Subject: Remote-controlled tracked snow blower, 1000 mm

We make grounds-care machines and sell them by catalogue to councils, housing caretakers and small contractors. They want a tracked snow blower worked by radio, so that the operator stands clear of the snow, the noise and the steep places. We expect to sell 300 a year and can pay about 6,000 euros each, without the handset.

It has to clear 1000 mm in one pass, in snow up to 500 mm deep, and throw it at least 5 m. From the handset the operator must drive, swing the throw through 180 degrees and raise the front 150 mm to clear a kerb. The throwing distance may be set by hand at the machine. We need 3.5 km/h, 15 degree drives all day and 25 degree ramps for short climbs, down to -20 °C. The radio should reach 300 m over open ground.

Our delivery trailer allows 1540 mm of length and 278 kg. Customers' gates are 1150 mm wide.

Please use the petrol engine that our dealers already service: 452 cc, 10 kW at 3600 rpm, with a level 25.4 mm shaft 133 mm above its feet and M10 foot holes at 195.5 x 86 mm. The electrics should be 24 V and use our stock 12 V 20 Ah batteries, 181 x 77 x 167 mm.

If the signal is lost or someone presses the stop, everything that cuts or throws must stand still within 5 seconds, and the machine must hold itself on the slope. Stones and frozen newspapers will jam it. That should cost the owner a cheap part and a few minutes with hand tools, not a gearbox.

## Design

Positions are in mm: x runs rearward, y from the middle, z up from the ground.

**What the brief comes down to**

1. **Loads.** I reckon with 314 kg of machine and 20 kg of snow. A 15 degree drive then asks 334 x 9.81 x sin 15° = 848 N of pull, and a 25 degree ramp 1,385 N. The engine gives 10,000 W / 377 rad/s = 26.5 N m.

**Moving the snow**

2. **Two stages.** A single fast auger could do the throwing. Even without losses, 5 m needs √(5 x 9.81) = 7 m/s, so a 380 mm auger would turn at about 350 rpm across the whole metre, close to kerbs and gravel. Instead a slow auger gathers and an impeller throws. The impeller runs at 3600 x 90/236 = 1,373 rpm, which is 26 m/s at its 183 mm radius. A 10:1 worm gear turns the auger at 137 rpm.

3. **Jams stop at a bolt.** The auger has four separate tubes, each driven by an M6 shear bolt that is grooved to part at 50 N m. The gearcase therefore sees 200 N m at most, and only for a moment. On the worm wheel's 40.7 mm pitch radius that is 4,910 N, or about 4,910 / (28 x 4 x 0.39) = 112 MPa at the root of one tooth, and the bronze yields at about 150. Bolts for 100 N m would double the stress and let the teeth bend first. The weaker ones part more often, though 200 N m at 137 rpm still gives the auger 2.9 kW. A stay to the bucket's roof takes the reaction 354 mm above the auger: 200 / 0.354 = 565 N. Without it, the impeller shaft would have to hold the case.

**Raising the front without upsetting the belts**

4. **Engine and head swing together.** With the engine fixed to the hull and only the head lifting, the large pulley would move about 517 mm x 0.244 rad = 126 mm over the 14 degree range. The belt centres are only 223 mm apart, so no tensioner could follow. Engine, belts, impeller and bucket therefore share one frame, which tilts about two M16 bolts at x 940, z 375. The price is a heavier lift.

5. **One screw actuator.** It gives 8,000 N, at least 1,840 N m over the travel. The head with snow needs an estimated 1,100 N m. It locks itself, so it holds without current. A 24 mm slot at its upper pin lets the head float on its skids over uneven ground.

**Driving and holding on snow**

6. **Tracks.** The ground run is 663 mm long and 150 mm wide on each side, so the pressure is 3,277 N / 0.199 m² = 16 kPa. A pivoting bogie carries the middle of each run. The sprocket sits high, at z 246, because a gearmotor at idler height (z 89) would hang below the hull's floor at z 150. Where the track runs on to it, it could draw in a hand. A fixed 3 mm plate inside each track therefore covers the sprocket and both run-on points, about 8 mm from the rubber where the track is taut; on the inner side the hull stands 20 mm from the track.

7. **Two electric gearmotors.** A mechanical drive from the engine would need two steering clutches, a reverse and actuators for all of them. Two 24 V, 800 W motors with 30:1 gearboxes steer, reverse and brake by wire. Each gives 70 N m rated and 160 N m peak. On the 111.7 mm pitch radius that makes 1,253 N and 2,864 N for the pair. The first leaves 405 N for rolling resistance on the 15 degree drive.

8. **Power.** An 1,800 W generator on the crankshaft charges two batteries in series, and the third starts the engine. Both travel motors at 40 A take 1,920 W, so a long hard pull draws on the batteries. Whether the 15 degree drives can last all day isn't shown: their draw, with rolling resistance and losses, must be worked out, and a larger generator and regulator fitted if it and the controls together pass 1,800 W.

**Stopping when nobody is there**

9. **Current to run, springs to stop.** A belt tightener used as a clutch would be cheaper, but alone it would not brake the impeller. An electromagnetic clutch-brake on the crankshaft opens and brakes when its current goes. The same stop circuit drops the track brakes, shuts the fuel and earths the ignition. Two belts carry the drive, and a spring-loaded idler keeps them tight. They must pass 26.5 / 0.045 = 589 N, and 644 N at the engine's 29 N m peak. I estimate 650 N; that margin is too thin for a guess, so the spring's pull and the belts' rating must be worked out.

**Aiming the throw**

10. **Worm-driven chute, hand-set deflector.** A 50:1 acetal worm turns the chute ring at 30 degrees a second and locks when it stops. Two pins limit the travel to 200 degrees. The deflector has a hinge and a knob; a second actuator there would cost money for something the brief lets us set by hand.

**A structure for 300 a year**

11. **Laser-cut, folded and welded mild steel.** The price rules out press tools for hull, frame and bucket at this volume. The hull has 3 mm sides and a 2 mm floor, with 5 mm doublers only at the lift pivot and gearbox. Only the chute and auger blades are pressed, as their curves cannot be folded. The scraper is 450 HB wear plate and can be let down 20 mm as it wears.

12. **Castings where sheet will not do.** The gearcase is sand-cast A356, the sprockets ductile iron and the large pulley cast iron. Patterns are cheap enough for a few hundred a year.

13. **Electrics in the rear box.** Batteries stand low behind a hatch, with controllers on a shelf above. Both aerials sit outside, since the box is steel. Power leads leave through low glands. Control leads run in two conduits; the one to the head passes the lift pivot with slack.

**Making**

- Laser and brake: hull, frame, bucket, guards; welded, then powder coated.
- Saw: cross tubes, lift beams, auger tubes.
- Lathe: idlers, rollers, sleeves, worm; the worm is case hardened and ground.
- Sand casting and machining: gearcase, sprockets, large pulley.
- Milling: acetal keepers.
- Bought: engine, generator, clutch, gearmotors, actuator, tracks, bearings, worm wheel, belts, controllers.

**Assembly and service**

1. Weld and coat the hull. Fit idlers, bogies, gearmotors and the lift actuator.
2. Build the gearcase on its shafts, add augers and impeller, and slide the unit into the bucket. Tighten the stay last, with the shafts running free.
3. Fit pulley, idler arm, engine, belts, chute and guards to the head.
4. Lower the head into the hull, shim the pivots, and pin the actuator through the hand hole in the floor.
5. Fit sprockets, tracks and sprocket guards, then batteries, shelf, wiring and lid.

For a belt change, the guard and the pan's small cover come off; the engine stays. Batteries leave through the rear hatch. Before a track comes off, its sprocket guard is taken away by three bolts.

**Check against the brief**

- Clearing width 1000 mm: met, over the bucket's sides.
- Snow 500 mm deep: met; the bucket's front lip stands 594 mm above the ground.
- Throw 5 m: to be tested.
- Swing 180 degrees: met, 200.
- Raise 150 mm: met with the skids as drawn; 179 mm under them, the lowest point of the head. Let down by all 37 mm of their slots they leave only 142, so the slots must be 8 mm shorter.
- Speed 3.5 km/h: met by calculation, 4.2 at 100 rpm.
- Slopes: 2,864 N of peak pull covers 25 degrees; at 15, rolling resistance and the push into the snow must still be set against the spare 405 N, and the all-day draw against the generator's 1,800 W. Grip, tipping, long climbs and the oil supply of the engine, which tilts with the head, to be tested, once its maker allows 25 + 9 = 34 degrees.
- -20 °C: belts and wheel bearings are rated lower; batteries and the whole machine to be tested.
- Radio 300 m: to be tested.
- Length 1540 mm: met, but with only 4 mm to spare; 1,536 at the worst lift angle. To leave room for welding tolerances it must travel with the head on its skids, at 1,519.
- Gate 1150 mm: met, 1,026 over the skid bolts.
- Mass 278 kg: missed. My tally is about 314 kg, 13 per cent over. I see no cheap way to shed 36 kg with this engine and these batteries, so I ask the buyer: can a trailer rated for the weighed machine be had? The present one must not carry it.
- Engine, 24 V and stock batteries: met, though the engine's starter runs on 12 V.
- Standstill in 5 seconds and holding on the slope: to be tested. At 25 degrees each brake must hold 77 N m at its sprocket.
- Jams: in the auger, one bolt and nut per section. By calculation the worm wheel's teeth outlast all four in a single jam, but their fatigue under running load is still to be reckoned; the parting torque, the whole gearcase at 200 N m and how often the bolts part in hard snow are to be tested. In the impeller only the belts can slip; to be tested.
- 6,000 euros: not costed. Folded sheet, the hand-set deflector and catalogue drives serve it.

Weak spots still open: the vented battery room is not weather-tight, so its receiver and fuse block need sealed housings, and some covers have nothing to locate them but their screws.

The sprocket guards end at the tension screws, which must stay within reach. Under a taut track 58 mm are open there over the cross tube, and 78 mm when the slack run between sprocket and front idler bows, so a hand can be pushed in, but the teeth begin 234 mm behind the guard's front edge. The bow also widens the slit along the guard's upper edge from 8 mm to as much as 28 mm, which lets fingers in. ISO 13857 wants 850 mm behind openings this wide, so the guards need a removable front piece and a closed slit before release. That reach, that slit, and snow packed behind the guards, are then to be tested.

The gearcase is small and relies on the shear bolts. A plain M6 bolt would let its teeth bend, so the manual must allow only the grooved ones, and spare ones, not in the model yet, must go with each machine.

design.py (build123d, millimetres) builds the pieces and their assembly, and ends with product, the parts list, where each made piece names the folder of its shop programs. Its other words: bodies: what moves as one, the first standing still; joins: how the copies of a body hold; joints: a tree, each at 0 in the pose drawn; stops: copies that meet at the end of a range; loops: pins that close a linkage; couples: gears, screws, belts and cables; springs: their two ends; cables: drawn only; order: each copy with the way it comes from, and how far; show: about six seconds of the product at work; bends: pressed aside as the other moves; yearly: how many are made in a year; spec: the ratings, loads, sizes and flows of such a product; drives: what moves each axis; tools: tool points with their payload. Part 1 of 6:

FILE: design.py
"""Remote-controlled tracked snow blower, 1000 mm. The bucket faces -x, the machine's left side is -y."""
import math
from functools import cache

from build123d import *


SIDES = (-1, 1)  # left, right
LEAD_IN = 0.8
CLEAR = {3: 3.4, 4: 4.5, 5: 5.5, 6: 6.6, 8: 9, 10: 11, 12: 13, 16: 16.5}
PITCH = {3: 0.5, 4: 0.7, 5: 0.8, 6: 1, 8: 1.25, 10: 1.5, 12: 1.75, 16: 2}
CLINCH = {4: (5.4, 7.9, 2), 6: (8.7, 11, 4)}  # self-clinching nuts: hole, body and its height
GLAND = {16: (19, 23, 10, 22, 5), 20: (25, 27, 13, 26, 6), 25: (32, 31, 17.4, 32, 6)}  # cable glands: flats, height, bore; their nuts' flats and height
GLAND_THREAD, O_RING, O_GROOVE_W, O_GROOVE_DEEP = 11, 2, 2.7, 1.5

# Hull and rear box
HULL_Y, HULL_T = 300, 3
HULL_IN = HULL_Y - HULL_T
HULL_FRONT, HULL_REAR, HULL_LOW, HULL_NOSE, HULL_TOP = 357, 1307, 143, 388, 408
LEDGE_FROM, LEDGE_TO, LEDGE_OUT = 373, 985, 25
BOX_FRONT, BOX_KNEE, BOX_TOP = 1080, 475, 620
WALL_T, LID_T, WALL_X, WALL_FLANGE = 2, 2, 1084, 26
DOUBLER_T = 5  # inside each side plate, under pivot and gearbox
DOUBLER_IN = HULL_IN - DOUBLER_T
HATCH_HALF, HATCH_LOW, HATCH_TOP, HATCH_LAP = 285, 184, 374, 10  # the batteries' hatch in the rear wall
HATCH_BOLTS = [(y, z) for z in (HATCH_LOW - HATCH_LAP, HATCH_TOP + HATCH_LAP) for y in (-260, 0, 260)]
FLOOR_FRONT, FLOOR_LOW, FLOOR_LIP = 510, 150, 250
FLOOR_TOP = FLOOR_LOW + WALL_T
BELLY_X, BELLY, BELLY_LAP = 694, (120, 200), 13  # the hand hole in the floor, below and behind the lift's upper pin
BELLY_BOLTS = [(BELLY_X + e * 45, s * (BELLY[1] / 2 + BELLY_LAP)) for e in SIDES for s in SIDES]
LID_SEAL, LID_SEAL_SQUEEZE = 8, 2.2
LID_SCREWS = [(x, y) for x in (1100, 1291) for y in (-272, 272)]
VENTS, VENT_IN, VENT_OUT, VENT_BLADES = [(1220, 508), (1188, 246)], 21, 50, 9
BAFFLE_OFF, BAFFLE_LAP = 12, 14  # a baffle stands so far behind each vent and laps it by so much; what it stops runs down to the drains
DRAINS, DRAIN_D = [(x, s * 240) for x in (545, 920, 1110, 1280) for s in SIDES], 20  # in the well, and before and behind the batteries
SPARE_HOLES, SIDE_BOLT = [(419, 299, 13), (428, 286, 11), (1269, 361, 18)], (1050, 358)
WALL_BOLT, WALL_HOLE = (260, 575), (146, 571)
SPARE_SLOTS = [(1106, 330, 26, 5, 0), (1120, 569, 45, 5, 0), (1165, 379, 30, 8, 90), (1257, 578, 18, 11, 0), (1289, 334, 20, 4, 0)]
KEY_AT, BUTTON_AT, LAMP_AT = (1269, 484), (1269, 438), (1269, 410)
STOP_AT, SIDE_AERIAL = (1130, 580), (1128, 510)  # on the right side
REAR_AERIAL, AERIAL_THREAD, CHARGE_AT, CHARGE_THREAD = (-150, 560), 12, (-70, 560), 16  # on the rear wall
GLANDS, CONDUIT = [(40, 570), (-14, 552)], 18
# The thread and the place of each gland in the box's front wall
WALL_GLANDS = {"left motor": (20, -190), "starter minus": (20, 55), "starter plus": (20, 95), "generator": (25, 142), "right motor": (20, 190)}
WALL_GLAND_Z = 185
STEP_Z, STEP_OUT, GRIP_Z, GRIP_OUT, REAR_HALF, STEP_T = 412, 42, 498, 21, 285, 3
CROSS_X, CROSS, CROSS_WALL = (606, 783, 1052), 25, 2.5
GUSSET_X, GUSSET_OUT, GUSSET_H, GUSSET_T = 787, 92, 58, 5

# Running gear
TRACK_Y, TRACK_W, TRACK_LINKS, TRACK_PITCH, TRACK_BOW_R = 395, 150, 32, 58.5, 1600
CORDS = 10  # the track's pitch line lies so far outside its inner face
CARCASS, CARCASS_EDGE, LUG_H, HORN_H, HORN_Y = 14, 8, 20, 22, 18
TRACK_IN = CARCASS + LUG_H
IDLER_D, IDLER_WAIST, ROLLER_D, ROLLER_WAIST = 110, 50, 90, 44
WHEEL_HALF, WHEEL_GAP, WHEEL_BORE = 43, 27, 34
FRONT_IDLER, REAR_IDLER = (472, TRACK_IN + IDLER_D / 2), (1135, TRACK_IN + IDLER_D / 2)
BOGIE, BOGIE_ARM, BOGIE_SWING = (773, 95), 95, 10
ROLLER_Z = TRACK_IN + ROLLER_D / 2
BEAM_IN, BEAM_T, BEAM_LOW, BEAM_TOP, BEAM_DECK = 48, 5, 60, FLOOR_LOW - CROSS, 4
BEAM_OUT, BEAM_CREST = BEAM_IN + BEAM_T, 138  # the crests make up for the notches that stop the bogie
BOGIE_IN, BOGIE_T = BEAM_OUT + 1.7, 5
AXLE, SLEEVE_D, COLLAR_D = 16, 20, 26
WHEEL_BEARING = (20, 42, 12)  # 6004-2RS, with C3 clearance as both its rings are pressed
# Yoke and screw rise toward the rear, so that their nuts stand above the beam, where a spanner swings; the axle's nut clamps what they set
YOKE_T, YOKE_REACH, TENSION_RISE, TENSION_T, TENSION_SCREW, TENSION_SEAT = 4, 62, 32, 6, 12, 8
TAKE_UP, LET_OFF, THIN_NUT = 15, 33, 6  # the front idler's travel, forward and back
SPROCKET, SPROCKET_TEETH, SPROCKET_TIP, SPROCKET_T = (946, 246), 12, 120, 14
SPROCKET_ROOT = SPROCKET_TEETH * TRACK_PITCH / math.tau - CORDS
SPROCKET_HUB, SPROCKET_HALF, SPOKE, WINDOW_IN, WINDOW_OUT, WINDOW_BORDER, WINDOW_SUNK = 50, 18, 32, 38, 76, 9.5, 2.5
SHAFT, KEY_W, KEY_H, KEY_SUNK, KEY_TO = 25, 8, 7, 4, 15.8  # DIN 6885 on a 25 mm shaft
SPROCKET_KEY_L, WHEEL_KEY_L, PULLEY_KEY_L, END_THREAD = 32, 40, 32, 24
# The sprocket guard keeps 5 inside the taut track's line, above the bogie's swing and behind the tension screw's nuts
SPROCKET_GUARD, SPROCKET_GUARD_T = [(592, 128, 6), (1167, 128, 6), (974, 364, 97), (592, 196, 6)], 3
GUARD_PAD, GUARD_PAD_T = 22, 6
MOTOR_OFFSET, MOTOR_L, GEARBOX_DEEP, GEARBOX_SNOUT, GEARBOX_PCD = (72, 32), 114, 85, 60, 96

# Swing frame and lift
PIVOT, LIFT_RANGE, LIFT_GROUND = (940, 375), (-5, 9), -2.9  # the skids meet level ground at LIFT_GROUND; the rest lets the scraper down 30 more
ARM_IN, ARM_T, ARM_LOW = 250, 5, 295
DECK_FRONT, DECK_REAR, DECK_TOP, DECK_T, DECK_LIP = 522, 937, 400, 4, 78
# The thread and the place of each gland in the deck's lip
LIP_GLANDS = {"starter minus": (20, 60), "starter plus": (20, 100), "engine": (16, 212), "clutch": (16, -60), "chute": (16, -200)}
LIP_GLAND_Z, DECK_GLAND = 342, (562, 170)  # the generator's lead rises through the deck itself
GENERATOR_BOW_Z, GENERATOR_BOW_R = 206, 150  # from the box it runs level over the floor beam, and rises in one wide bow that takes the lift's travel
STARTER_BOW_R = 70  # the starter's leads run level over the floor beam too, and rise in an S that takes the lift's travel and the head's float
BULKHEAD_X, BULKHEAD_T, BULKHEAD_LOW = 368, 4, 196
BULKHEAD_REAR = BULKHEAD_X + BULKHEAD_T
BULKHEAD_BOLTS = [(s * y, z) for s in SIDES for y, z in ((140, 215), (115, 380))]
FOOT_T, FOOT_FROM, FOOT_BOLT_Y, FOOT_BOLTS = 4, 247, 273, ((2, 313), (3, 46))  # facet, and how far down it
BUSH_PLAY, PIVOT_SHIM = 1.7, 2  # 0 to 4 mm of shims a side take up the two weldments' widths
BOSS_D, BOSS_FROM, BOSS_TO = 35, ARM_IN - 4, DOUBLER_IN - PIVOT_SHIM - BUSH_PLAY
BOSS_L = BOSS_TO - BOSS_FROM
SHIELD_X, SHIELD_W, SHIELD_LOW, SHIELD_TOP, SHIELD_T, SHIELD_BOLTS = 444, 26, 364, 506, 3, [(464, 381), (486, 381)]
LIFT_BEAM_X, FLOOR_BEAM_X, LIFT_BEAM, LIFT_WALL, LUG_T, LUG_H_PIN = 636, 861, 40, 3, 6, 29
LIFT_LUG_T, PIN, PIN_L, PIN_HOLE, FORK, FORK_SLOT, FORK_DEEP = 8, 12, 40, 34.5, 32, 11, 19  # clevis pins ISO 2341
LIFT_FOOT = (FLOOR_BEAM_X - LIFT_BEAM / 2 - LUG_H_PIN, FLOOR_TOP + LIFT_BEAM / 2)
LIFT_EYE = (585, DECK_TOP - DECK_T - LIFT_BEAM - LUG_H_PIN)
FLOAT, FLOAT_EDGE = 24, 16  # the upper pin's slot, and the metal round it: on its skids the head follows the ground, from 30 below the tracks to 50 above
ROD_FORK_DEEP = FLOAT + FLOAT_EDGE + 2
RAM_HEEL, RAM_GEAR, RAM_CAN, RAM_CLOSED, RAM_TUBE, RAM_MOTOR = 22, 45, 100, 253, 44, 50  # the lift actuator, from its rear pin
RAM_OFFSET = (RAM_TUBE + RAM_MOTOR) / 2 + 2

# Bucket, drum and neck
BUCKET_Y, BUCKET_SIDE_T, SHELL_T = 500, 3, 2.5
BUCKET_IN = BUCKET_Y - BUCKET_SIDE_T
SHELL = [(-120, 648), (-98, 660), (20, 621), (219, 327), (231, 256), (221, 181), (188, 120), (155, 85), (118, 64)]
MOUTH = [(-26, 64, 8), (-30, 128), (-43, 240, 200), (-46, 311, 200), (-68, 413, 200)]
AUGER, IMPELLER_Z = (12, 248), 310
DRUM_Z, DRUM_R, DRUM_BACK_T = IMPELLER_Z, 191, 4
DRUM_REAR = BULKHEAD_X - DRUM_BACK_T
NECK_FRONT, NECK_LEFT, NECK_RIGHT, NECK_TOP, NECK_LID_T = 221, -185, -18, 505, 4
LINER_LOW, LINER_T = 385, 2
STRUT, STRUT_WALL, STRUT_Y, STRUT_FACET = 25, 2, 231, 6
HEEL_Y, HEEL_W, HEEL_REAR, HEEL_LOW, HEEL_TOP, HEEL_T = 400, 80, 250, 95, 190, 3
SKID_X, SKID_LOW, SKID_L, SKID_H, SKID_T, SKID_BOLTS, SKID_BOLT_Z, SKID_SLOT = 56, 52, 200, 82, 4, 128, 83, 39
RUNNER_W, RUNNER_TOE, RUNNER_RISE = 30, 28, 16
SCRAPER_T, SCRAPER_W, SCRAPER_HALF, SCRAPER_BOLTS, SCRAPER_DOWN = 4, 74, 476, (-440, -264, -88, 88, 264, 440), 32
SCRAPER_ABOVE, SCRAPER_WEAR, SCRAPER_BACK = 31, 20, 2  # its width above the bolts; how far a new bar can be let down, and drawn back
HOLDER_Y, HOLDER_DOWN, HOLDER_L, HOLDER_H, HOLDER_W, TOOL_D, TOOL_UP = (-100, 40), 44, 64, 20, 40, 22, 16
FLANGE_PCD, FLANGE_H = 76, 25  # three-bolt flange bearing, 25 mm

# Auger, gearcase and impeller
AUGER_TIP, AUGER_RIM, AUGER_RIBBON, AUGER_LEAD, AUGER_SPOKE, AUGER_SLIT, AUGER_TEETH = 190, 160, 108, 212, 56, 20, 5
AUGER_POSE = 198  # the spokes' angle from +x toward +z
BLADE_T, BLADE_FLAT, BLADE_DISH, BLADE_COLLAR, AUGER_TUBE, AUGER_TUBE_WALL, SHEAR = 4, 36, 7, 26, 32, 3, 6
CASE_HALF = 46
TUBE_Y = [s * (CASE_HALF + 0.6 + (k + 0.5) * (AUGER_LEAD + 0.4)) for s in SIDES for k in (0, 1)]
AUGER_SHAFT_HALF = BUCKET_IN - 3
WORM_CENTRES = IMPELLER_Z - AUGER[1]
WORM_MODULE, WORM_STARTS, WORM_D, WHEEL_TEETH, WHEEL_FACE, WORM_BACKLASH = 4, 2, 42.5, 20, 36, 0.3
WORM_ANGLE = math.degrees(math.asin(WORM_STARTS * WORM_MODULE / WORM_D))
WORM_LEAD = WORM_STARTS * math.pi * WORM_MODULE / math.cos(math.radians(WORM_ANGLE))
WHEEL_D = WHEEL_TEETH * WORM_MODULE / math.cos(math.radians(WORM_ANGLE))
WHEEL_RIM = 46
WORM_HALF, WORM_THREAD, WORM_HUB, WORM_PIN_AT = 42, 26, 32, -34  # the pin lies in the front hub, where the shaft hardly bends
WORM_BEARING, SEAL = (25, 52, 15), (25, 40, 7)  # 7205 B; lip seal
WORM_SEAT, SIDE_SPIGOT_L, END_SPIGOT_L = WORM_BEARING[1] - 0.02, 7, 9
WORM_SHIMS, WORM_FLOAT = 0.95, 0.05  # 0.6 to 1.5 of shims under the end cover's spigot set the bearings' play to 0.03 to 0.08
CASE_R, CASE_ROOM, CASE_FLOOR, CASE_BACK, CASE_FACE, CASE_SPIGOT, CASE_BOSS, CASE_PAD, CASE_BUSH = 55, 48, 23, 28, 34, 100, 52, 44, 28
BARREL_R, BARREL_FRONT, BARREL_REAR, END_LUG, END_LUG_TO = 33, WORM_HALF + WORM_BEARING[2] + WORM_FLOAT + WORM_SHIMS + END_SPIGOT_L, WORM_HALF + WORM_BEARING[2] + SEAL[2] + 3, 36, -36
COVER_PCD, COVER_ANGLES, COVER_D, COVER_T, END_COVER_D, END_RECESS = 114, (5, 175, 235, 305), 128, 5, 88, 5
DRAIN_PLUG, OIL_BELOW = (0, -34), 14  # the level plug lies so far below the worm's axis, the breather as far above it
SHAFT_LEAD_IN, DEBURR = 1.5, 0.5
EAR_UP, EAR_HALF, EAR_STEP, EAR_BOLTS, STAY_T, STAY_EDGE, STAY_DOWN, STAY_SLOT = 125, 6, 109, 84, 5, 15, 90, 4
IMPELLER_R, IMPELLER_FRONT, IMPELLER_DISC, IMPELLER_T, VANES = 183, 236, 348, 4, 4  # 5 to 6.5 from the drum
IMPELLER_HUB, IMPELLER_HUB_L, IMPELLER_BORE, IMPELLER_PINS = 40, 80, SHAFT + 0.03, (20, 50)
WORM_SHAFT_FROM, WORM_SHAFT_TO = AUGER[0] - WORM_HALF - WORM_BEARING[2], 446

# Engine, generator, belts and clutch
ENGINE_X, CRANK_UP, CRANK_D, CRANK_KEY, CRANK_KEY_TO = 512, 133, 25.4, 6.35, 15.6  # SAE J609 1 inch shaft
CRANK_Z = DECK_TOP + CRANK_UP
ENGINE_FEET, ENGINE_FOOT_H, ENGINE_PCD, CYLINDER_LEAN = [(x, y) for x in (81, 167) for y in (-103, 92.5)], 20, 127, 18  # feet 195.5 x 86
GENERATOR_D, GENERATOR_L, ROTOR_D, AIR_GAP, PILOT, PILOT_L = 160, 40, 100, 0.6, 110, 3  # SAE J609 pilot, H7 in the engine
GENERATOR_LEAD_X, GENERATOR_LEAD_Z = ENGINE_X - 18, 487  # its lead comes in ahead of the engine's cover bolts
CLUTCH_D, CLUTCH_FIELD, CLUTCH_HUB, CLUTCH_STOP_R = 120, 18, 55, 71
BELT_X, PULLEY_W, GROOVE_PITCH, GROOVE_DEEP = 422.5, 35, 15, 13.75  # grooves SPA to ISO 4183
BELT_W, BELT_H, BELT_ABOVE, BELT_FLANK = 12.7, 8, 2.75, 19  # section 4L, low and wrapped, which bears a back idler
SMALL_PULLEY, LARGE_PULLEY, LARGE_HUB, LARGE_HUB_L, LARGE_RIM, LARGE_WEB, END_WASHER_T = 90, 236, 52, 55, 101, 10, 4
JOCKEY_D, JOCKEY_W, JOCKEY_SUNK, JOCKEY_BOSS, JOCKEY_BOSS_L = 90, 34, 5.5, 25, 18
# The belts' path is 999 as drawn, 982 with the wheel pulled clear to fit them, and 1012 at the arm's other stop
JOCKEY_PIVOT, JOCKEY_ARM, JOCKEY_ANGLE, JOCKEY_RANGE, JOCKEY_X = (160, 325), 167, 119, (-13, 4), 456
SPRING_LEVER, SPRING_ANGLE = 132, JOCKEY_ANGLE + 7
SPRING_X, SPRING_D, SPRING_WIRE, SPRING_GROOVE, SPRING_PIN_D = 462, 25, 3.5, 1.5, 12
POST_D, POST_SPIGOT, POSTS = 16, 10, [(-146, 305), (178, 260), (-112, 212)]  # the first holds the spring, the second stops the arm
PAN_LOW, PAN_REAR = 172, 476
PAN = [(-162, 399.5), (-162, 200), (-110, PAN_LOW), (110, PAN_LOW), (228, 240), (228, 399.5)]
# The belts are changed with the pan in place, from above and through this hand hole; all that stands round the large pulley keeps 15 from its rim
PAN_X, PAN_HOLE, PAN_LAP = (BULKHEAD_REAR + PAN_REAR) / 2, (76, 160), 12
PAN_COVER_BOLTS = [(PAN_X, s * (PAN_HOLE[1] / 2 + PAN_LAP)) for s in SIDES]
CLUTCH_LEAD = (-45, 436)  # where it passes the pan's back
GUARD_FRONT, GUARD_REAR, GUARD_T, GUARD_R, GUARD_TOP, GUARD_SEAM, GUARD_LAP = 401, 509, 2, 97, 652, 545, 12
GUARD_BOLTS = [(538, -143), (538, 232)]

# Chute
CHUTE, CHUTE_HEADING, CHUTE_TRAVEL = (290, -95), 115, 200
THROAT_R, SPIGOT_R, LIP_R, LIP_LOW, LIP_TOP, SLIDE_T = 65, 70, 80, 516, 519, 2
RING_MODULE, RING_TEETH, RING_T, RING_BACKLASH = 4, 50, 5, 1
NOSE_R, NOSE_TOOTH, STOP_PIN_R, STOP_PIN_D = 116, 23, 112, 12  # one long tooth of the ring runs between two pins
RING_LOW = LIP_TOP + SLIDE_T
RING_TOP = RING_LOW + RING_T
KEEPERS, KEEPER_BOLT_R, KEEPER_SPREAD, KEEPER_OUT, KEEPER_H, KEEPER_PLAY = (97, 217, 337), 87.5, 13, 95, 11, 0.6
COLLAR_R, COLLAR_TOP, CHUTE_T = 76, 560, 2
# Height, back, half width and corner radius of the chute's outside
CHUTE_ROWS = [(545, -78.2, 78.2, 77), (562, -79, 78.6, 74), (595, -86, 82, 56), (660, -90, 81, 38), (740, -80, 78, 27), (830, -59, 74, 19),
              (900, -35, 71.5, 15), *[(z, 17 + (z - 1020) * 0.45, 71, 12) for z in (945, 975, 1000, 1025, 1050, 1075)]]
CHUTE_EDGE = [(52, 545), (60, 575, 40), (64, 665, 300), (88, 750, 400), (126, 835, 400), (170, 897, 300), (240, 988, 14), (36, 1059)]
HINGE, HINGE_HALF, HINGE_LEAF, HINGE_T, HINGE_KNUCKLE, HINGE_BACK = (36.8, 1066), 58, 38, 1.5, 8, 245.8
DEFLECTOR_UP, DEFLECTOR_L, DEFLECTOR_HALF, DEFLECTOR_RANGE = 19, 268, 75, (-19, 23)
DEFLECTOR_SIDE = [(270, -68, 20), (226, -124, 60), (136, -160, 60), (54, -162, 14), (26, -126, 30)]  # along and below its roof
KNOB_R, KNOB_ANGLE = 162, -27
CHUTE_WORM_D, CHUTE_WORM_FROM, CHUTE_WORM_TO, CHUTE_WORM_PLAY = 32, 269.3, 328.7, 0.3
CHUTE_WORM_RUNOUT = 7  # both ends are coned down to the hub over this length, so that the thread runs out blunt
CHUTE_WORM_Y, CHUTE_WORM_Z = CHUTE[1] - (RING_MODULE * RING_TEETH + CHUTE_WORM_D) / 2, RING_LOW + RING_T / 2
BRACKET_FROM, BRACKET_TO, BRACKET_Y, BRACKET_LOW, BRACKET_TOP, BRACKET_T = 264, 334, -240, 478, 546, 4
BRACKET_SCREWS = [(x, z) for x in (279, 319) for z in (489, 533)]
WIPER_PCD, WIPER_ANGLES, WORM_SPINDLE = 50, (30, 150, 270), 12

# Inside the box
BATTERY, BATTERY_X, BATTERY_Y, ROD_Y = (77, 181, 167), 1195, (-183.5, 0, 183.5), 280  # 12 V 20 Ah block, up to 183 long
BATTERY_PAD = (50, 3.5, 100)  # foam, which takes up the batteries' play in their row
SHELF_FROM, SHELF_TO, SHELF_TOP, SHELF_T, SHELF_BOLTS = 1114, 1276, 392, 2, [(1134, 417), (1203, 423)]
SHELF_RIB, SHELF_SHIM, SHELF_NOTCH = 22, 1.6, 1250
PLUS_LEAD_X, PLUS_LEAD_BEND = (SHELF_TO + HULL_REAR - WALL_T) / 2, 28  # the plus lead has no fuse before the block, so it rises midway between shelf and rear wall, clear of their edges
# Length, width, height and places of the units on the shelf
UNITS = {"controller": ((120, 76, 42), [(1195, 158), (1195, 242)]), "regulator": ((120, 56, 36), [(1195, 84)]),
         "contactor": ((44, 46, 62), [(1195, 26)]), "receiver": ((34, 28, 16), [(1150, -224)]), "charger": ((52, 50, 24), [(1228, -224)])}
UNIT_EAR = 8
FUSES, FUSES_AT = (160, 64, 36), (90, 548)  # on the rear wall
BOARD, BOARD_AT, BOARD_UP = (150, 130, 1.6), (1195, -96), 6.5
BOARD_HOLES = [*[(x, y) for x in (-70, 0, 70) for y in (-60, 60)], (-70, -14), (70, -14)]
BOARD_CASE, BOARD_CASE_T, CASE_CORNER, CASE_FOOT_X = (160, 160, 75), 2.5, 73, 55
CASE_CORNERS = [(e * CASE_CORNER, s * CASE_CORNER) for e in SIDES for s in SIDES]
CASE_FEET = [(e * CASE_FOOT_X, s * (BOARD_CASE[1] / 2 + UNIT_EAR)) for e in SIDES for s in SIDES]
# The board's sockets, from its middle
SOCKETS = {"lift": (-53, 56), "chute": (-18, 56), "clutch": (12, 56), "engine": (47, 56), "contactor": (58, -40), "supply": (-57, -56), "motor supply": (-64, -2),
           "receiver": (-42, -56), "left drive": (-27, -56), "right drive": (-12, -56), "stop": (56, -56), "panel": (26, -56), "chute sensor": (36, -2),
           "starter supply": (60, -3)}
SOCKET_H, PLUG_H, FAN_OUT, ENTRY_BEND = 12, 22, 16, 21  # a socket alone and with its plug; over that the cores gather into their jacket, which then bends to the wall
ENTRY_HALF, ENTRY_LIP, ENTRY_Z = 66, 1.5, BOARD_UP + BOARD[2] + PLUG_H + FAN_OUT + ENTRY_BEND
ENTRY_LOW = 2 * ENTRY_Z - BOARD_CASE[2]
# The leads of each socket: their diameter, the wall that they leave by, and for each its place beside the socket's middle and its place along that wall
ENTRIES = {"motor supply": (7, 1, {0: -61}), "lift": (5, 1, {0: -52}), "supply": (4, 1, {-3: -44, 3: -37}), "left drive": (4, 1, {0: -27}), "chute": (5, 1, {0: -18}),
           "right drive": (4, 1, {0: -10}), "clutch": (5, 1, {0: 12}), "chute sensor": (5, 1, {0: 36}), "engine": (5, 1, {0: 47}), "contactor": (4, 1, {0: 54}),
           "starter supply": (4, 1, {0: 61}), "receiver": (3, -1, {0: -42}), "panel": (3, -1, {-10: 16, 0: 26, 10: 36}), "stop": (4, -1, {0: 56})}
JUNCTION, HULL_JUNCTION, DECK_JUNCTION = (70, 60, 36), (960, 0), (750, 190)


# ---------------------------------------------------------------- sketching aids

def polar(radius, angle, centre=(0, 0)):
    return centre[0] + radius * math.cos(math.radians(angle)), centre[1] + radius * math.sin(math.radians(angle))


def heading(a, b):
    return math.degrees(math.atan2(b[1] - a[1], b[0] - a[0]))


def side(y):
    """The plane at y that x and z are sketched on; it faces -y."""
    return Plane.XZ.offset(-y)


def across(x):
    """The plane at x that y and z are sketched on; it faces +x."""
    return Plane.YZ.offset(x)


def shifted(points, by):
    """A run of points moved to its left, with mitred corners."""
    ways = [heading(a, b) for a, b in zip(points, points[1:])]
    turns = [(b - a + 180) % 360 - 180 for a, b in zip([ways[0], *ways], [*ways, ways[-1]])]
    return [polar(by / math.cos(math.radians(turn / 2)), way + turn / 2 + 90, p) for p, way, turn in zip(points, [ways[0], *ways], turns)], turns


def on_facet(k, down, out=0):
    """A point of the bucket's back: so far down its k-th facet and so far outside it."""
    way = heading(SHELL[k], SHELL[k + 1])
    return polar(out, way + 90, polar(down, way, SHELL[k]))


def facet_plane(k, down, out=0, y=0):
    """The plane on that point; its x runs down the facet and it faces out of the bucket."""
    way, (x, z) = heading(SHELL[k], SHELL[k + 1]), on_facet(k, down, out)
    (ax, az), (nx, nz) = polar(1, way), polar(1, way + 90)
    return Plane((x, y, z), (ax, 0, az), (nx, 0, nz))


def shell_x(z, out=0):
    """Where the bucket's back, or a line so far outside it, passes the height z."""
    line = shifted(SHELL[2:], out)[0]
    return next(a[0] + (b[0] - a[0]) * (z - a[1]) / (b[1] - a[1]) for a, b in zip(line, line[1:]) if a[1] >= z >= b[1])


class Outline(BaseSketchObject):
    """A polygon; a corner (x, y, r) is rounded with r."""

    def __init__(self, *corners, mode=Mode.ADD):
        runs = []
        for before, corner, after in zip(corners[-1:] + corners[:-1], corners, corners[1:] + corners[:1]):
            p, radius = Vector(*corner[:2]), corner[2] if len(corner) > 2 else 0
            u, v = (Vector(*before[:2]) - p).normalized(), (Vector(*after[:2]) - p).normalized()
            half = math.acos(max(u.dot(v), -1)) / 2
            leg = radius / math.tan(half)
            runs.append([p + u * leg, p + (u + v).normalized() * (radius / math.sin(half) - radius), p + v * leg] if radius else [p])
        edges = []
        for run, following in zip(runs, runs[1:] + runs[:1]):
            if len(run) == 3:
                edges.append(Edge.make_three_point_arc(*run))
            if (following[0] - run[-1]).length > 1e-6:
                edges.append(Edge.make_line(run[-1], following[0]))
        face = Face(Wire(edges))
        super().__init__(face if face.normal_at().Z > 0 else -face, mode=mode)


class Folded(Outline):
    """The section of folded sheet: one face runs through the points and the metal lies to its left.
    Bends have an inside radius of one thickness, or of a point's third number."""

    def __init__(self, points, thickness, mode=Mode.ADD):
        other, turns = shifted(points, thickness)
        inside = [p[2] if len(p) > 2 else thickness for p in points]
        face = lambda line, way: [(*p[:2], (r + thickness * (turn * way > 0)) * (abs(turn) > 1e-6)) for p, r, turn in zip(line, inside, turns)]
        super().__init__(*face(points, 1), *face(other, -1)[::-1], mode=mode)


def holes(points, diameter):
    """Round holes in the sketch in hand."""
    with Locations(*points):
        Circle(diameter / 2, mode=Mode.SUBTRACT)


def block(x0, x1, y0, y1, z0, z1, radius=0, mode=Mode.ADD):
    """A box by its faces, with all edges rounded, into the part in hand."""
    box = Solid.make_box(x1 - x0, y1 - y0, z1 - z0, Plane((x0, y0, z0)))
    add(box.fillet(radius, box.edges()) if radius else box, mode=mode)


def rod(start, end, diameter, edge=0, mode=Mode.ADD):
    """A cylinder by its ends, the far one rounded with edge, into the part in hand."""
    way = Vector(end) - Vector(start)
    cylinder = Solid.make_cylinder(diameter / 2, way.length, Plane(start, z_dir=way))
    add(cylinder.fillet(edge, [cylinder.edges().sort_by(Axis(start, way))[-1]]) if edge else cylinder, mode=mode)


def turned(*profile):
    """A round piece about z from its half section (radius, z, and a fillet's radius)."""
    with BuildPart() as piece:
        with BuildSketch(Plane.XZ):
            Outline(*profile)
        revolve(axis=Axis.Z)
    return piece.part


def sleeve(bore, outside, length, edge=0.5):
    """A plain turned tube from z = 0, all edges chamfered."""
    r, big = bore / 2, outside / 2
    return turned((r, edge), (r + edge, 0), (big - edge, 0), (big, edge), (big, length - edge), (big - edge, length), (r + edge, length), (r, length - edge))


def keyway(width, to, length=200):
    """A broached keyway on the +x side of the part in hand."""
    block(0, to, -width / 2, width / 2, -length, length, mode=Mode.SUBTRACT)


def runs(wheels):
    """The straight runs (from, to, heading) of a belt that goes anticlockwise round wheels (x, y, r); a negative r presses from outside."""
    found = []
    for a, b in zip(wheels, wheels[1:] + wheels[:1]):
        way = heading(a, b) - math.degrees(math.asin((b[2] - a[2]) / math.dist(a[:2], b[:2])))
        found.append((polar(a[2], way - 90, a), polar(b[2], way - 90, b), way))
    return found


def loop_round(wheels):
    """That belt's line on the XY plane."""
    straight = runs(wheels)
    return Wire([edge for (a, b, way), (c, _, _) in zip(straight, straight[1:] + straight[:1])
                 for edge in (Edge.make_line(a, b), Edge.make_tangent_arc(b, polar(1, way), c))])


def flank(module, teeth, backlash, helix=0):
    """One flank of a 20 degree tooth as a hob leaves it: points (radius, degrees from the tooth's middle) up its root fillet, and on up its involute."""
    stretch, nose = 1 / math.cos(math.radians(helix)), 0.2 * module
    pitch, pressure, deep = module * stretch * teeth / 2, math.atan(math.tan(math.radians(20)) * stretch), 1.25 * module - nose
    base, involute = pitch * math.cos(pressure), lambda a: math.tan(a) - a
    half, foot = (math.pi * module / 2 - backlash) * stretch / 2 / pitch, []
    for rolled in (deep / math.tan(pressure) * k / 4 for k in range(5)):
        reach = 1 + nose / math.hypot(rolled, deep)
        x, y = rolled * reach, pitch - deep * reach
        foot.append((math.hypot(x, y), math.degrees(half + (deep * math.tan(pressure) + nose / math.cos(pressure) + rolled) / pitch - math.atan(x / y))))
    radii = [foot[-1][0] + (pitch + module - foot[-1][0]) * k / 4 for k in range(1, 5)]
    return foot, [foot[-1], *[(r, math.degrees(half + involute(pressure) - involute(math.acos(base / r)))) for r in radii]]


def toothed(module, teeth, backlash, helix=0, first=0):
    """The face of a gear that has a tooth at the angle first."""
    foot, rise = flank(module, teeth, backlash, helix)
    (root, corner), (tip, edge), step = foot[0], rise[-1], 360 / teeth
    edges = []
    for angle in (first + step * k for k in range(teeth)):
        edges += [Edge.make_spline([polar(r, angle + way * a) for r, a in curve]) for way in (-1, 1) for curve in (foot, rise)]
        edges += [Edge.make_line(polar(tip, angle - edge), polar(tip, angle + edge)), Edge.make_line(polar(root, angle + corner), polar(root, angle + step - corner))]
    return Face(Wire(edges))


def worm_groove(module, diameter, lead, starts, backlash, left=False):
    """One turn of a worm's groove, which begins on the +x side at z = 0."""
    half = lambda r: lead / starts / 4 + backlash / 2 + (r - diameter / 2) * math.tan(math.radians(20))
    root, top = diameter / 2 - 1.25 * module, diameter / 2 + module + 0.5
    section = Face(Wire.make_polygon([(root, 0, -half(root)), (top, 0, -half(top)), (top, 0, half(top)), (root, 0, half(root))]))
    return Solid.sweep(section, Wire([Edge.make_helix(lead, lead, diameter / 2, lefthand=left)]), is_frenet=True)


# ---------------------------------------------------------------- standard parts

HEXAGON = {6: (10, 4, 5.2, 7), 8: (13, 5.3, 6.8, 9), 10: (16, 6.4, 8.4, 11.4), 12: (18, 7.5, 10.8, 14.4), 16: (24, 10, 14.8, 19.6)}  # flats; head, nut and lock nut heights
LOW_LOCK_NUT = (10.5, 16)  # DIN 985 M16: its hexagon's height, and its own
FLANGED = {5: (8, 5.4, 11.8, 1), 6: (10, 6.6, 14.2, 1.1), 8: (13, 8.1, 18, 1.2), 10: (15, 9.2, 22.3, 1.5)}  # DIN 6921: flats, height, flange, rim


def hexagon(flats, low, high):
    """A hexagon with chamfered corners."""
    corner, edge = flats / math.sqrt(3) + 0.01, 0.062 * flats
    with BuildPart() as prism:
        with BuildSketch(Plane.XY.offset(low)):
            RegularPolygon(flats / 2, 6, major_radius=False)
        extrude(amount=high - low)
        add(turned((0, low), (corner, low), (corner, high - edge), (flats / 2 - 0.2, high), (0, high)), mode=Mode.INTERSECT)
    return prism.part


def shank(d, length):
    return turned((0, 0), (d / 2, 0), (d / 2, 0.1 * d - length), (0.4 * d, -length), (0, -length))


def flange(d):
    flats, _, wide, rim = FLANGED[d]
    return turned((0, 0), (wide / 2, 0), (wide / 2, rim), (flats / 2 - 0.3, 2 * rim), (0, 2 * rim))


def screw_head(point, way, flats):
    """The head of a screw that belongs to a bought unit, into the part in hand."""
    add([Plane(point, z_dir=way) * shape for shape in (turned((0, -2), (0.68 * flats, -2), (0.68 * flats, 1), (0, 1)), hexagon(flats, 0.5, 0.6 * flats))])


@cache
def make_hex_bolt(d, length):
    with BuildPart() as bolt:
        add([hexagon(HEXAGON[d][0], 0, HEXAGON[d][1]), shank(d, length)])
    return bolt.part


@cache
def make_flange_bolt(d, length):
    with BuildPart() as bolt:
        add([flange(d), hexagon(FLANGED[d][0], 0.5, FLANGED[d][1]), shank(d, length)])
    return bolt.part


@cache
def make_flange_nut(d):
    with BuildPart() as nut:
        add([flange(d), hexagon(FLANGED[d][0], 0.5, d)])
        Hole(d / 2)
    return nut.part


@cache
def make_nut(d, locking=False, thin=0, low=False):
    flats, _, high, collar = HEXAGON[d]
    high, collar = LOW_LOCK_NUT if low else (thin or high, collar)
    with BuildPart() as nut:
        add(hexagon(flats, 0, high))
        if locking:
            rod((0, 0, high - 1), (0, 0, collar), 0.93 * flats, 0.07 * flats)
        Hole(d / 2)
    return nut.part


@cache
def make_cap_screw(d, length):
    head, key = {4: (7, 3), 5: (8.5, 4), 6: (10, 5), 8: (13, 6), 3: (5.5, 2.5)}[d]
    with BuildPart() as screw:
        add([turned((0, 0), (head / 2, 0), (head / 2, 0.9 * d), (0.45 * head, d), (0, d)), shank(d, length)])
        with BuildSketch(Plane.XY.offset(d)):
            RegularPolygon(key / 2, 6, major_radius=False)
        extrude(amount=-0.55 * d, mode=Mode.SUBTRACT)
    return screw.part


@cache
def make_set_screw(d, length):
    with BuildPart() as screw:
        add(shank(d, length))
        with BuildSketch():
            RegularPolygon(d / 4, 6, major_radius=False)
        extrude(amount=-0.39 * d, mode=Mode.SUBTRACT)
    return screw.part


@cache
def make_ring(bore, outside, high):
    """A washer, a standoff or a bearing's ring."""
    return turned((bore / 2, 0), (outside / 2, 0), (outside / 2, high), (bore / 2, high))


def make_ball_seat():
    """A spherical washer in its wide conical seat, which lies on z = 0."""
    return turned((7.1, 0), (18, 0), (18, 5), (11, 5), (12, 6), (12, TENSION_SEAT), (6.5, TENSION_SEAT), (6.5, 3.4), (7.1, 3.4))


@cache
def make_inner_ring(bore, outside, wide):
    return sleeve(bore, bore + 0.32 * (outside - bore), wide, 0.6)


@cache
def make_outer_ring(bore, outside, wide):
    return sleeve(bore + 0.32 * (outside - bore) + 0.6, outside, wide, 0.6)


@cache
def make_bush(bore, outside, length, collar, collar_t):
    """The flange's underside lies on z = 0; pressed in, its bore is E10."""
    bore += 0.08
    return turned((bore / 2, collar_t), (collar / 2, collar_t), (collar / 2, 0), (outside / 2, 0), (outside / 2, collar_t - length + 1),
                  (outside / 2 - 0.4, collar_t - length), (bore / 2, collar_t - length))


@cache
def make_clinch_nut(d):
    """Its body stands on z = 0."""
    hole, body, high = CLINCH[d]
    return turned((d / 2, -0.9), (hole / 2, -0.9), (hole / 2, 0), (body / 2, 0), (body / 2, high), (d / 2, high))


def make_o_ring(bore):
    with BuildPart() as ring:
        Torus((bore + O_RING) / 2, O_RING / 2)
    return ring.part


def make_lip_seal():
    """Its closed side lies on z = 0."""
    r, big, wide = SEAL[0] / 2, SEAL[1] / 2, SEAL[2]
    return turned((big - 0.5, 0), (big, 0.7), (big, wide - 0.6), (big - 0.6, wide), (big - 2, wide), (big - 2, 2), (r + 2.2, 2), (r + 2.4, wide - 0.4), (r + 1.6, wide - 0.4), (r, 5), (r + 1.5, 0))


@cache
def make_spring_pin(d, length):
    with BuildPart() as pin:
        add(turned((0.3 * d, 0), (0.4 * d, 0), (d / 2, -1.2), (d / 2, 1.2 - length), (0.4 * d, -length), (0.3 * d, -length)))
        block(-0.06 * d, 0.06 * d, -d, 0, -length, 0, mode=Mode.SUBTRACT)
    return pin.part


@cache
def make_key(wide, high, length):
    """It lies along x, on z = 0."""
    with BuildPart() as key:
        with BuildSketch():
            SlotOverall(length, wide)
        extrude(amount=high)
    return key.part


def make_ribbed_bolt(grip):
    """The ribs of its knurled neck bite 0.2 a side into a reamed hole."""
    ribs, crest, root = 18, CLEAR[8] / 2 + 0.2, CLEAR[8] / 2 - 0.2
    with BuildPart() as bolt:
        add(turned((0, 0), (9, 0), (9, 3.2, 1), (0, 3.2)))
        add(shank(8, 25))
        with BuildSketch():
            Polygon(*[polar(root if k % 2 else crest, 180 * k / ribs) for k in range(2 * ribs)], align=None)
        extrude(amount=0.2 - grip)
    return bolt.part


@cache
def make_spring_washer(bore, outside, high):
    with BuildPart() as washer:
        add(make_ring(bore, outside, high))
        block(0, outside, -0.5, 0.5, 0, high, mode=Mode.SUBTRACT)
    return washer.part


def make_flange_bearing():
    """Three-bolt flange unit; it stands on z = 0."""
    with BuildPart() as housing:
        add(turned((17.3, 0), (48, 0), (48, 8), (28, 8, 3), (26, 16), (17.3, 16)))
        with PolarLocations(FLANGE_PCD / 2, 3):
            Hole(4)
    return housing.part


def make_flange_bearing_ring():
    with BuildPart() as ring:
        add(turned((SHAFT / 2, 1), (17, 1), (17, 16.5), (18.5, 16.5), (18.5, FLANGE_H), (SHAFT / 2, FLANGE_H)))
        rod((0, 0, FLANGE_H - 4.2), (20, 0, FLANGE_H - 4.2), 6, mode=Mode.SUBTRACT)
    return ring.part


def make_clevis_pin():
    """Its cross hole lies along x."""
    with BuildPart() as pin:
        add(turned((0, 4), (8.4, 4), (10, 2.4), (10, 0), (PIN / 2, 0), (PIN / 2, 3 - PIN_L), (PIN / 2 - 1.2, -PIN_L), (0, -PIN_L)))
        rod((-PIN, 0, -PIN_HOLE), (PIN, 0, -PIN_HOLE), 3.2, mode=Mode.SUBTRACT)
    return pin.part


def make_r_clip():
    """Its straight leg lies along x, through a pin on the z axis."""
    wire, loop, bend, y, tip = 2.5, 6, 5, 8, 18
    grip = (PIN + wire) / 2
    x = math.sqrt((grip + bend) ** 2 - y ** 2)
    back, f, g = -x - math.sqrt((bend + loop) ** 2 - (y - loop) ** 2), loop / (loop + bend), grip / (grip + bend)
    with BuildPart() as clip:
        with BuildLine() as line:
            leg = Line((tip, 0), (back, 0))
            for point in ((back - f * (x + back), loop + f * (y - loop)), (-g * x, g * y), (g * x, g * y), (x + 0.77 * bend, y - 0.64 * bend)):
                leg = TangentArc(leg @ 1, point, tangent=leg % 1)
        with BuildSketch(across(tip)):
            Circle(wire / 2)
        sweep(path=line.line)
    return clip.part


def make_ram():
    """The lift actuator's case: rear pin along y at the origin, rod toward +z, motor at -x."""
    eye, top = 30, RAM_HEEL + RAM_GEAR
    with BuildPart() as case:
        with BuildSketch(Plane.XY.offset(RAM_HEEL)):
            with Locations((-RAM_OFFSET / 2, 0)):
                SlotCenterToCenter(RAM_OFFSET, RAM_MOTOR + 6)
        extrude(amount=RAM_GEAR)
        fillet(case.edges().group_by(Axis.Z)[0] + case.edges().group_by(Axis.Z)[-1], 2.5)
        block(-eye / 2, eye / 2, -FORK / 2, FORK / 2, 0, RAM_HEEL + 1)
        rod((0, -FORK / 2, 0), (0, FORK / 2, 0), eye)
        block(-eye, eye, -FORK_SLOT / 2, FORK_SLOT / 2, -eye, FORK_DEEP, mode=Mode.SUBTRACT)
        rod((0, -eye, 0), (0, eye, 0), PIN + 0.2, mode=Mode.SUBTRACT)
        rod((-RAM_OFFSET, 0, top), (-RAM_OFFSET, 0, top + RAM_CAN), RAM_MOTOR - 4, 3)
        rod((0, 0, top), (0, 0, RAM_CLOSED - ROD_FORK_DEEP - 4), RAM_TUBE, 2)
        rod((0, 0, top), (0, 0, RAM_CLOSED), FORK + 0.3, mode=Mode.SUBTRACT)
    return case.part


def make_ram_rod():
    """Its rod, with the front pin at the origin."""
    with BuildPart() as ram_rod:
        rod((0, 0, RAM_HEEL + RAM_GEAR + 0.5 - RAM_CLOSED), (0, 0, FORK / 2), FORK, 1)
        block(-FORK, FORK, -FORK_SLOT / 2, FORK_SLOT / 2, -ROD_FORK_DEEP, FORK, mode=Mode.SUBTRACT)
        rod((0, -FORK, 0), (0, FORK, 0), PIN + 0.2, mode=Mode.SUBTRACT)
    return ram_rod.part


# ---------------------------------------------------------------- hull

MOTOR_ANGLE = heading((0, 0), MOTOR_OFFSET)
GEARBOX_BOLTS = [polar(GEARBOX_PCD / 2, MOTOR_ANGLE + 45 + 90 * k, SPROCKET) for k in range(4)]
TOP_FLANGE = BOX_TOP - LID_T


def swirl(centre, blades):
    """A vent of crescent slots in the sketch in hand."""
    for k in blades:
        spot = lambda r, a: polar(r, 360 * k / VENT_BLADES + a, centre)
        inner, outer = [spot(VENT_IN, 49), spot(VENT_IN + 1, 39)], [spot(VENT_OUT, 0), spot(VENT_OUT - 3, 1)]
        add(Face(Wire([Edge.make_three_point_arc(inner[0], spot(39.5, 32.5), outer[0]), Edge.make_line(*outer),
                       Edge.make_three_point_arc(outer[1], spot(35.5, 22), inner[1]), Edge.make_line(*inner[::-1])])), mode=Mode.SUBTRACT)

def hull_side(controls, slots=()):
    """The left side plate with its ledge; controls: the holes (x, z, diameter) that only this side has."""
    ledge_low = HULL_TOP - 2 * HULL_T
    with BuildPart() as plate:
        with BuildSketch(side(-HULL_IN)):
            Outline((HULL_FRONT, HULL_LOW, 6), (HULL_REAR, HULL_LOW, 6), (HULL_REAR, BOX_TOP, 4), (BOX_FRONT, BOX_TOP, 12), (BOX_FRONT, BOX_KNEE, 12),
                    (LEDGE_TO + 16, HULL_TOP, 12), (LEDGE_TO + HULL_T, HULL_TOP), (LEDGE_TO + HULL_T, ledge_low - 4, 1.4), (LEDGE_TO, ledge_low - 4, 1.4),
                    (LEDGE_TO, ledge_low), (LEDGE_FROM, ledge_low), (LEDGE_FROM, HULL_NOSE, 3), (HULL_FRONT, HULL_NOSE, 6))
            with Locations(*[(x, HULL_LOW) for x in CROSS_X]):
                Rectangle(CROSS + 0.4, 2 * (FLOOR_LOW - HULL_LOW) + 0.4, mode=Mode.SUBTRACT)
            for x, z, diameter in [*controls, (*PIVOT, CLEAR[AXLE]), (*SPROCKET, GEARBOX_SNOUT + 2)]:
                holes([(x, z)], diameter)
            holes(GEARBOX_BOLTS, CLEAR[8])
            holes([*SHELF_BOLTS, SIDE_BOLT], CLEAR[6])
            for x, z, length, width, angle in slots:
                with Locations((x, z)):
                    SlotOverall(length, width, angle, mode=Mode.SUBTRACT)
            swirl(VENTS[0], range(VENT_BLADES - 1))
            swirl(VENTS[1], range(VENT_BLADES))
        extrude(amount=HULL_T)
        with BuildSketch(across(LEDGE_FROM)):
            Folded([(-HULL_IN, ledge_low - 2), (-HULL_IN, HULL_TOP), (-HULL_Y - LEDGE_OUT, HULL_TOP)], HULL_T)
        extrude(amount=LEDGE_TO - LEDGE_FROM)
    return plate.part


def make_left_side():
    return hull_side([(*KEY_AT, 19.2), (*BUTTON_AT, 16.2), (*LAMP_AT, 12.2), *SPARE_HOLES], SPARE_SLOTS)


def make_right_side():
    with BuildPart() as plate:
        add(mirror(hull_side([(*STOP_AT, 22.3), (*SIDE_AERIAL, AERIAL_THREAD + 0.3)]), Plane.XZ, mode=Mode.PRIVATE))
    return plate.part


def make_vent_baffle():
    """A channel, open above and below, that is welded over a lower vent; the side plate lies at y = 0."""
    half = VENT_OUT + BAFFLE_LAP
    with BuildPart() as baffle:
        with BuildSketch():
            Folded([(half, 0), (half, BAFFLE_OFF), (-half, BAFFLE_OFF), (-half, 0)], WALL_T)
        extrude(amount=half, both=True)
    return baffle.part


def make_lid_baffle():
    """It hangs from the lid behind an upper vent, and so leaves the way free for shelf and batteries; its notch clears the key switch."""
    (x, z), half, rear = VENTS[0], VENT_OUT + BAFFLE_LAP, HULL_REAR - WALL_FLANGE - 2
    notch = (KEY_AT[0] - 18, KEY_AT[1] + 18)
    with BuildPart() as baffle:
        with BuildSketch(Plane.XZ):
            Outline((x - half, TOP_FLANGE), (x - half, z - half, 8), (notch[0], z - half, 8), (*notch, 8), (rear, notch[1], 6), (rear, TOP_FLANGE))
        extrude(amount=HULL_T / 2, both=True)
    return baffle.part


def make_doubler():
    """It stands on the floor between the floor beam and the box, and its bore centres the gearbox."""
    front = FLOOR_BEAM_X + LIFT_BEAM / 2
    with BuildPart() as plate:
        with BuildSketch(Plane.XZ):
            Outline((front, FLOOR_TOP), (WALL_X, FLOOR_TOP), (WALL_X, 290), (PIVOT[0] + 45, DECK_TOP, 20), (PIVOT[0] - 35, DECK_TOP, 20), (front, 290, 20))
            holes([PIVOT], CLEAR[AXLE])
            holes([SPROCKET], GEARBOX_SNOUT + 0.4)
            holes(GEARBOX_BOLTS, CLEAR[8])
        extrude(amount=DOUBLER_T / 2, both=True)
    return plate.part


def unit_screws(centre, length):
    return [(centre[0] + s * (length / 2 + UNIT_EAR), centre[1]) for s in SIDES]


def make_floor():
    with BuildPart() as floor:
        with BuildSketch(Plane.XZ):
            Folded([(FLOOR_FRONT, FLOOR_LIP), (FLOOR_FRONT, FLOOR_LOW), (HULL_REAR - WALL_T, FLOOR_LOW)], WALL_T)
        extrude(amount=HULL_IN, both=True)
        with BuildSketch(Plane.XY.offset(FLOOR_LOW)):
            with Locations(*[(BATTERY_X - 12, s * ROD_Y) for s in SIDES]):
                Circle(CLEAR[6] / 2)
            with Locations(*unit_screws(HULL_JUNCTION, JUNCTION[0])):
                Circle(CLINCH[4][0] / 2)
            with Locations(*DRAINS):
                Circle(DRAIN_D / 2)
            with Locations((BELLY_X, 0)):
                RectangleRounded(*BELLY, 20)
            with Locations(*BELLY_BOLTS):
                Circle(CLINCH[6][0] / 2)
        extrude(amount=WALL_T, mode=Mode.SUBTRACT)
    return floor.part


def make_belly_cover():
    with BuildPart() as cover:
        with BuildSketch(Plane.XY.offset(FLOOR_LOW)):
            with Locations((BELLY_X, 0)):
                RectangleRounded(BELLY[0] + 2 * BELLY_LAP, BELLY[1] + 4 * BELLY_LAP, 10)
            holes(BELLY_BOLTS, CLEAR[6] + 0.4)
        extrude(amount=-WALL_T)
    return cover.part


def box_wall(section, screws):
    with BuildPart() as wall:
        with BuildSketch(Plane.XZ):
            Folded(section, WALL_T)
        extrude(amount=HULL_IN, both=True)
        for x, y in screws:
            rod((x, y, TOP_FLANGE - WALL_T), (x, y, TOP_FLANGE), CLEAR[8], mode=Mode.SUBTRACT)
    return wall.part


def make_box_wall():
    with BuildPart() as wall:
        add(box_wall([(WALL_X + WALL_FLANGE, TOP_FLANGE), (WALL_X, TOP_FLANGE), (WALL_X, FLOOR_TOP)], LID_SCREWS[:2]))
        with BuildSketch(across(WALL_X)):
            with Locations(*GLANDS):
                Circle(25.4 / 2)
            for size, y in WALL_GLANDS.values():
                with Locations((y, WALL_GLAND_Z)):
                    Circle(size / 2 + 0.2)
            with Locations(WALL_BOLT, WALL_HOLE):
                Circle(CLEAR[6] / 2)
        extrude(amount=WALL_T, mode=Mode.SUBTRACT)
    return wall.part


def make_rear_wall():
    with BuildPart() as wall:
        add(box_wall([(HULL_REAR, HULL_LOW), (HULL_REAR, TOP_FLANGE), (HULL_REAR - WALL_FLANGE, TOP_FLANGE)], LID_SCREWS[2:]))
        with BuildSketch(across(HULL_REAR)):
            with Locations((0, (HATCH_LOW + HATCH_TOP) / 2)):
                RectangleRounded(2 * HATCH_HALF, HATCH_TOP - HATCH_LOW, 5)
            with Locations(*HATCH_BOLTS):
                Circle(CLINCH[6][0] / 2)
            with Locations(*unit_screws(FUSES_AT, FUSES[0])):
                Circle(CLINCH[4][0] / 2)
            for point, size in ((REAR_AERIAL, AERIAL_THREAD), (CHARGE_AT, CHARGE_THREAD)):
                with Locations(point):
                    Circle(size / 2 + 0.15)
        extrude(amount=-WALL_T, mode=Mode.SUBTRACT)
    return wall.part


def make_hatch():
    with BuildPart() as hatch:
        with BuildSketch(across(HULL_REAR)):
            with Locations((0, (HATCH_LOW + HATCH_TOP) / 2)):
                RectangleRounded(2 * (HATCH_HALF + HATCH_LAP), HATCH_TOP - HATCH_LOW + 4 * HATCH_LAP, 10)
            holes(HATCH_BOLTS, CLEAR[6] + 0.4)
        extrude(amount=WALL_T)
    return hatch.part


def make_lid():
    with BuildPart() as lid:
        with BuildSketch(Plane.XZ):
            Folded([(HULL_REAR, BOX_TOP), (WALL_X - 3, BOX_TOP), (WALL_X - 3, BOX_TOP - 14)], LID_T)
        extrude(amount=HULL_IN - 0.5, both=True)
        with Locations(*[(x, y, BOX_TOP) for x, y in LID_SCREWS]):
            Hole(CLEAR[8] / 2)
    return lid.part


def make_lid_seal():
    """It is stuck under a side edge of the lid, between the walls' flanges, and presses on the side plate; drawn as it is before it is squeezed."""
    with BuildPart() as seal:
        block(WALL_X + WALL_FLANGE, HULL_REAR - WALL_FLANGE, -LID_SEAL / 2, LID_SEAL / 2, TOP_FLANGE - LID_SEAL, TOP_FLANGE)
    return seal.part


def make_rear_step():
    with BuildPart() as step:
        with BuildSketch(Plane.XZ):
            Folded([(0, 24), (0, 0), (STEP_OUT, 0)], STEP_T)
        extrude(amount=REAR_HALF, both=True)
    return step.part


def make_rear_grip():
    with BuildPart() as grip:
        with BuildSketch(Plane.XZ):
            Folded([(GRIP_OUT, -20), (GRIP_OUT, 0), (0, 0)], STEP_T)
        extrude(amount=REAR_HALF, both=True)
    return grip.part


def square_tube(width, wall, half):
    """Along y, about the origin."""
    with BuildPart() as tube:
        with BuildSketch(Plane.XZ):
            RectangleRounded(width, width, 1.5 * wall)
            RectangleRounded(width - 2 * wall, width - 2 * wall, 0.5 * wall, mode=Mode.SUBTRACT)
        extrude(amount=half, both=True)
    return tube.part


def make_cross_tube():
    return square_tube(CROSS, CROSS_WALL, TRACK_Y + BEAM_OUT)


def make_gusset():
    """It stands on the middle cross tube, and reaches from the hull's side along +y."""
    with BuildPart() as gusset:
        with BuildSketch(Plane.YZ):
            Outline((0, 0), (GUSSET_OUT, 0), (GUSSET_OUT, 10, 4), (14, GUSSET_H, 6), (0, GUSSET_H))
        extrude(amount=GUSSET_T / 2, both=True)
    return gusset.part


def make_floor_beam():
    """It takes the lift actuator's thrust into floor and side plates."""
    return square_tube(LIFT_BEAM, LIFT_WALL, HULL_IN)


def make_lug():
    """A rib across the bucket's roof, from fold to fold. It stands on z = 0; its bolt lies along y."""
    front, rear = 8 - STAY_DOWN, math.dist(*SHELL[1:3]) - 6 - STAY_DOWN
    with BuildPart() as lug:
        with BuildSketch(Plane.XZ):
            Outline((front, 0), (rear, 0), (14, LUG_H_PIN + 14, 12), (-12, LUG_H_PIN + 14, 12), (front, 8, 4))
            holes([(0, LUG_H_PIN)], CLEAR[10])
        extrude(amount=LUG_T / 2, both=True)
    return lug.part


def make_lift_lug():
    """It sits over a corner of its beam, which lies under z = 0, and is welded to two of its faces; its pin lies along y."""
    half = LIFT_BEAM / 2
    with BuildPart() as lug:
        with BuildSketch(Plane.XZ):
            Outline((4 - half, 0), (half, 0, 1), (half, 5 - LIFT_BEAM), (half + 8, 5 - LIFT_BEAM, 3), (half + 16, 0, 20), (11, LUG_H_PIN + 14, 13), (4 - half, LUG_H_PIN + 14, 13))
            holes([(0, LUG_H_PIN)], PIN + 0.3)
        extrude(amount=LIFT_LUG_T / 2, both=True)
    return lug.part
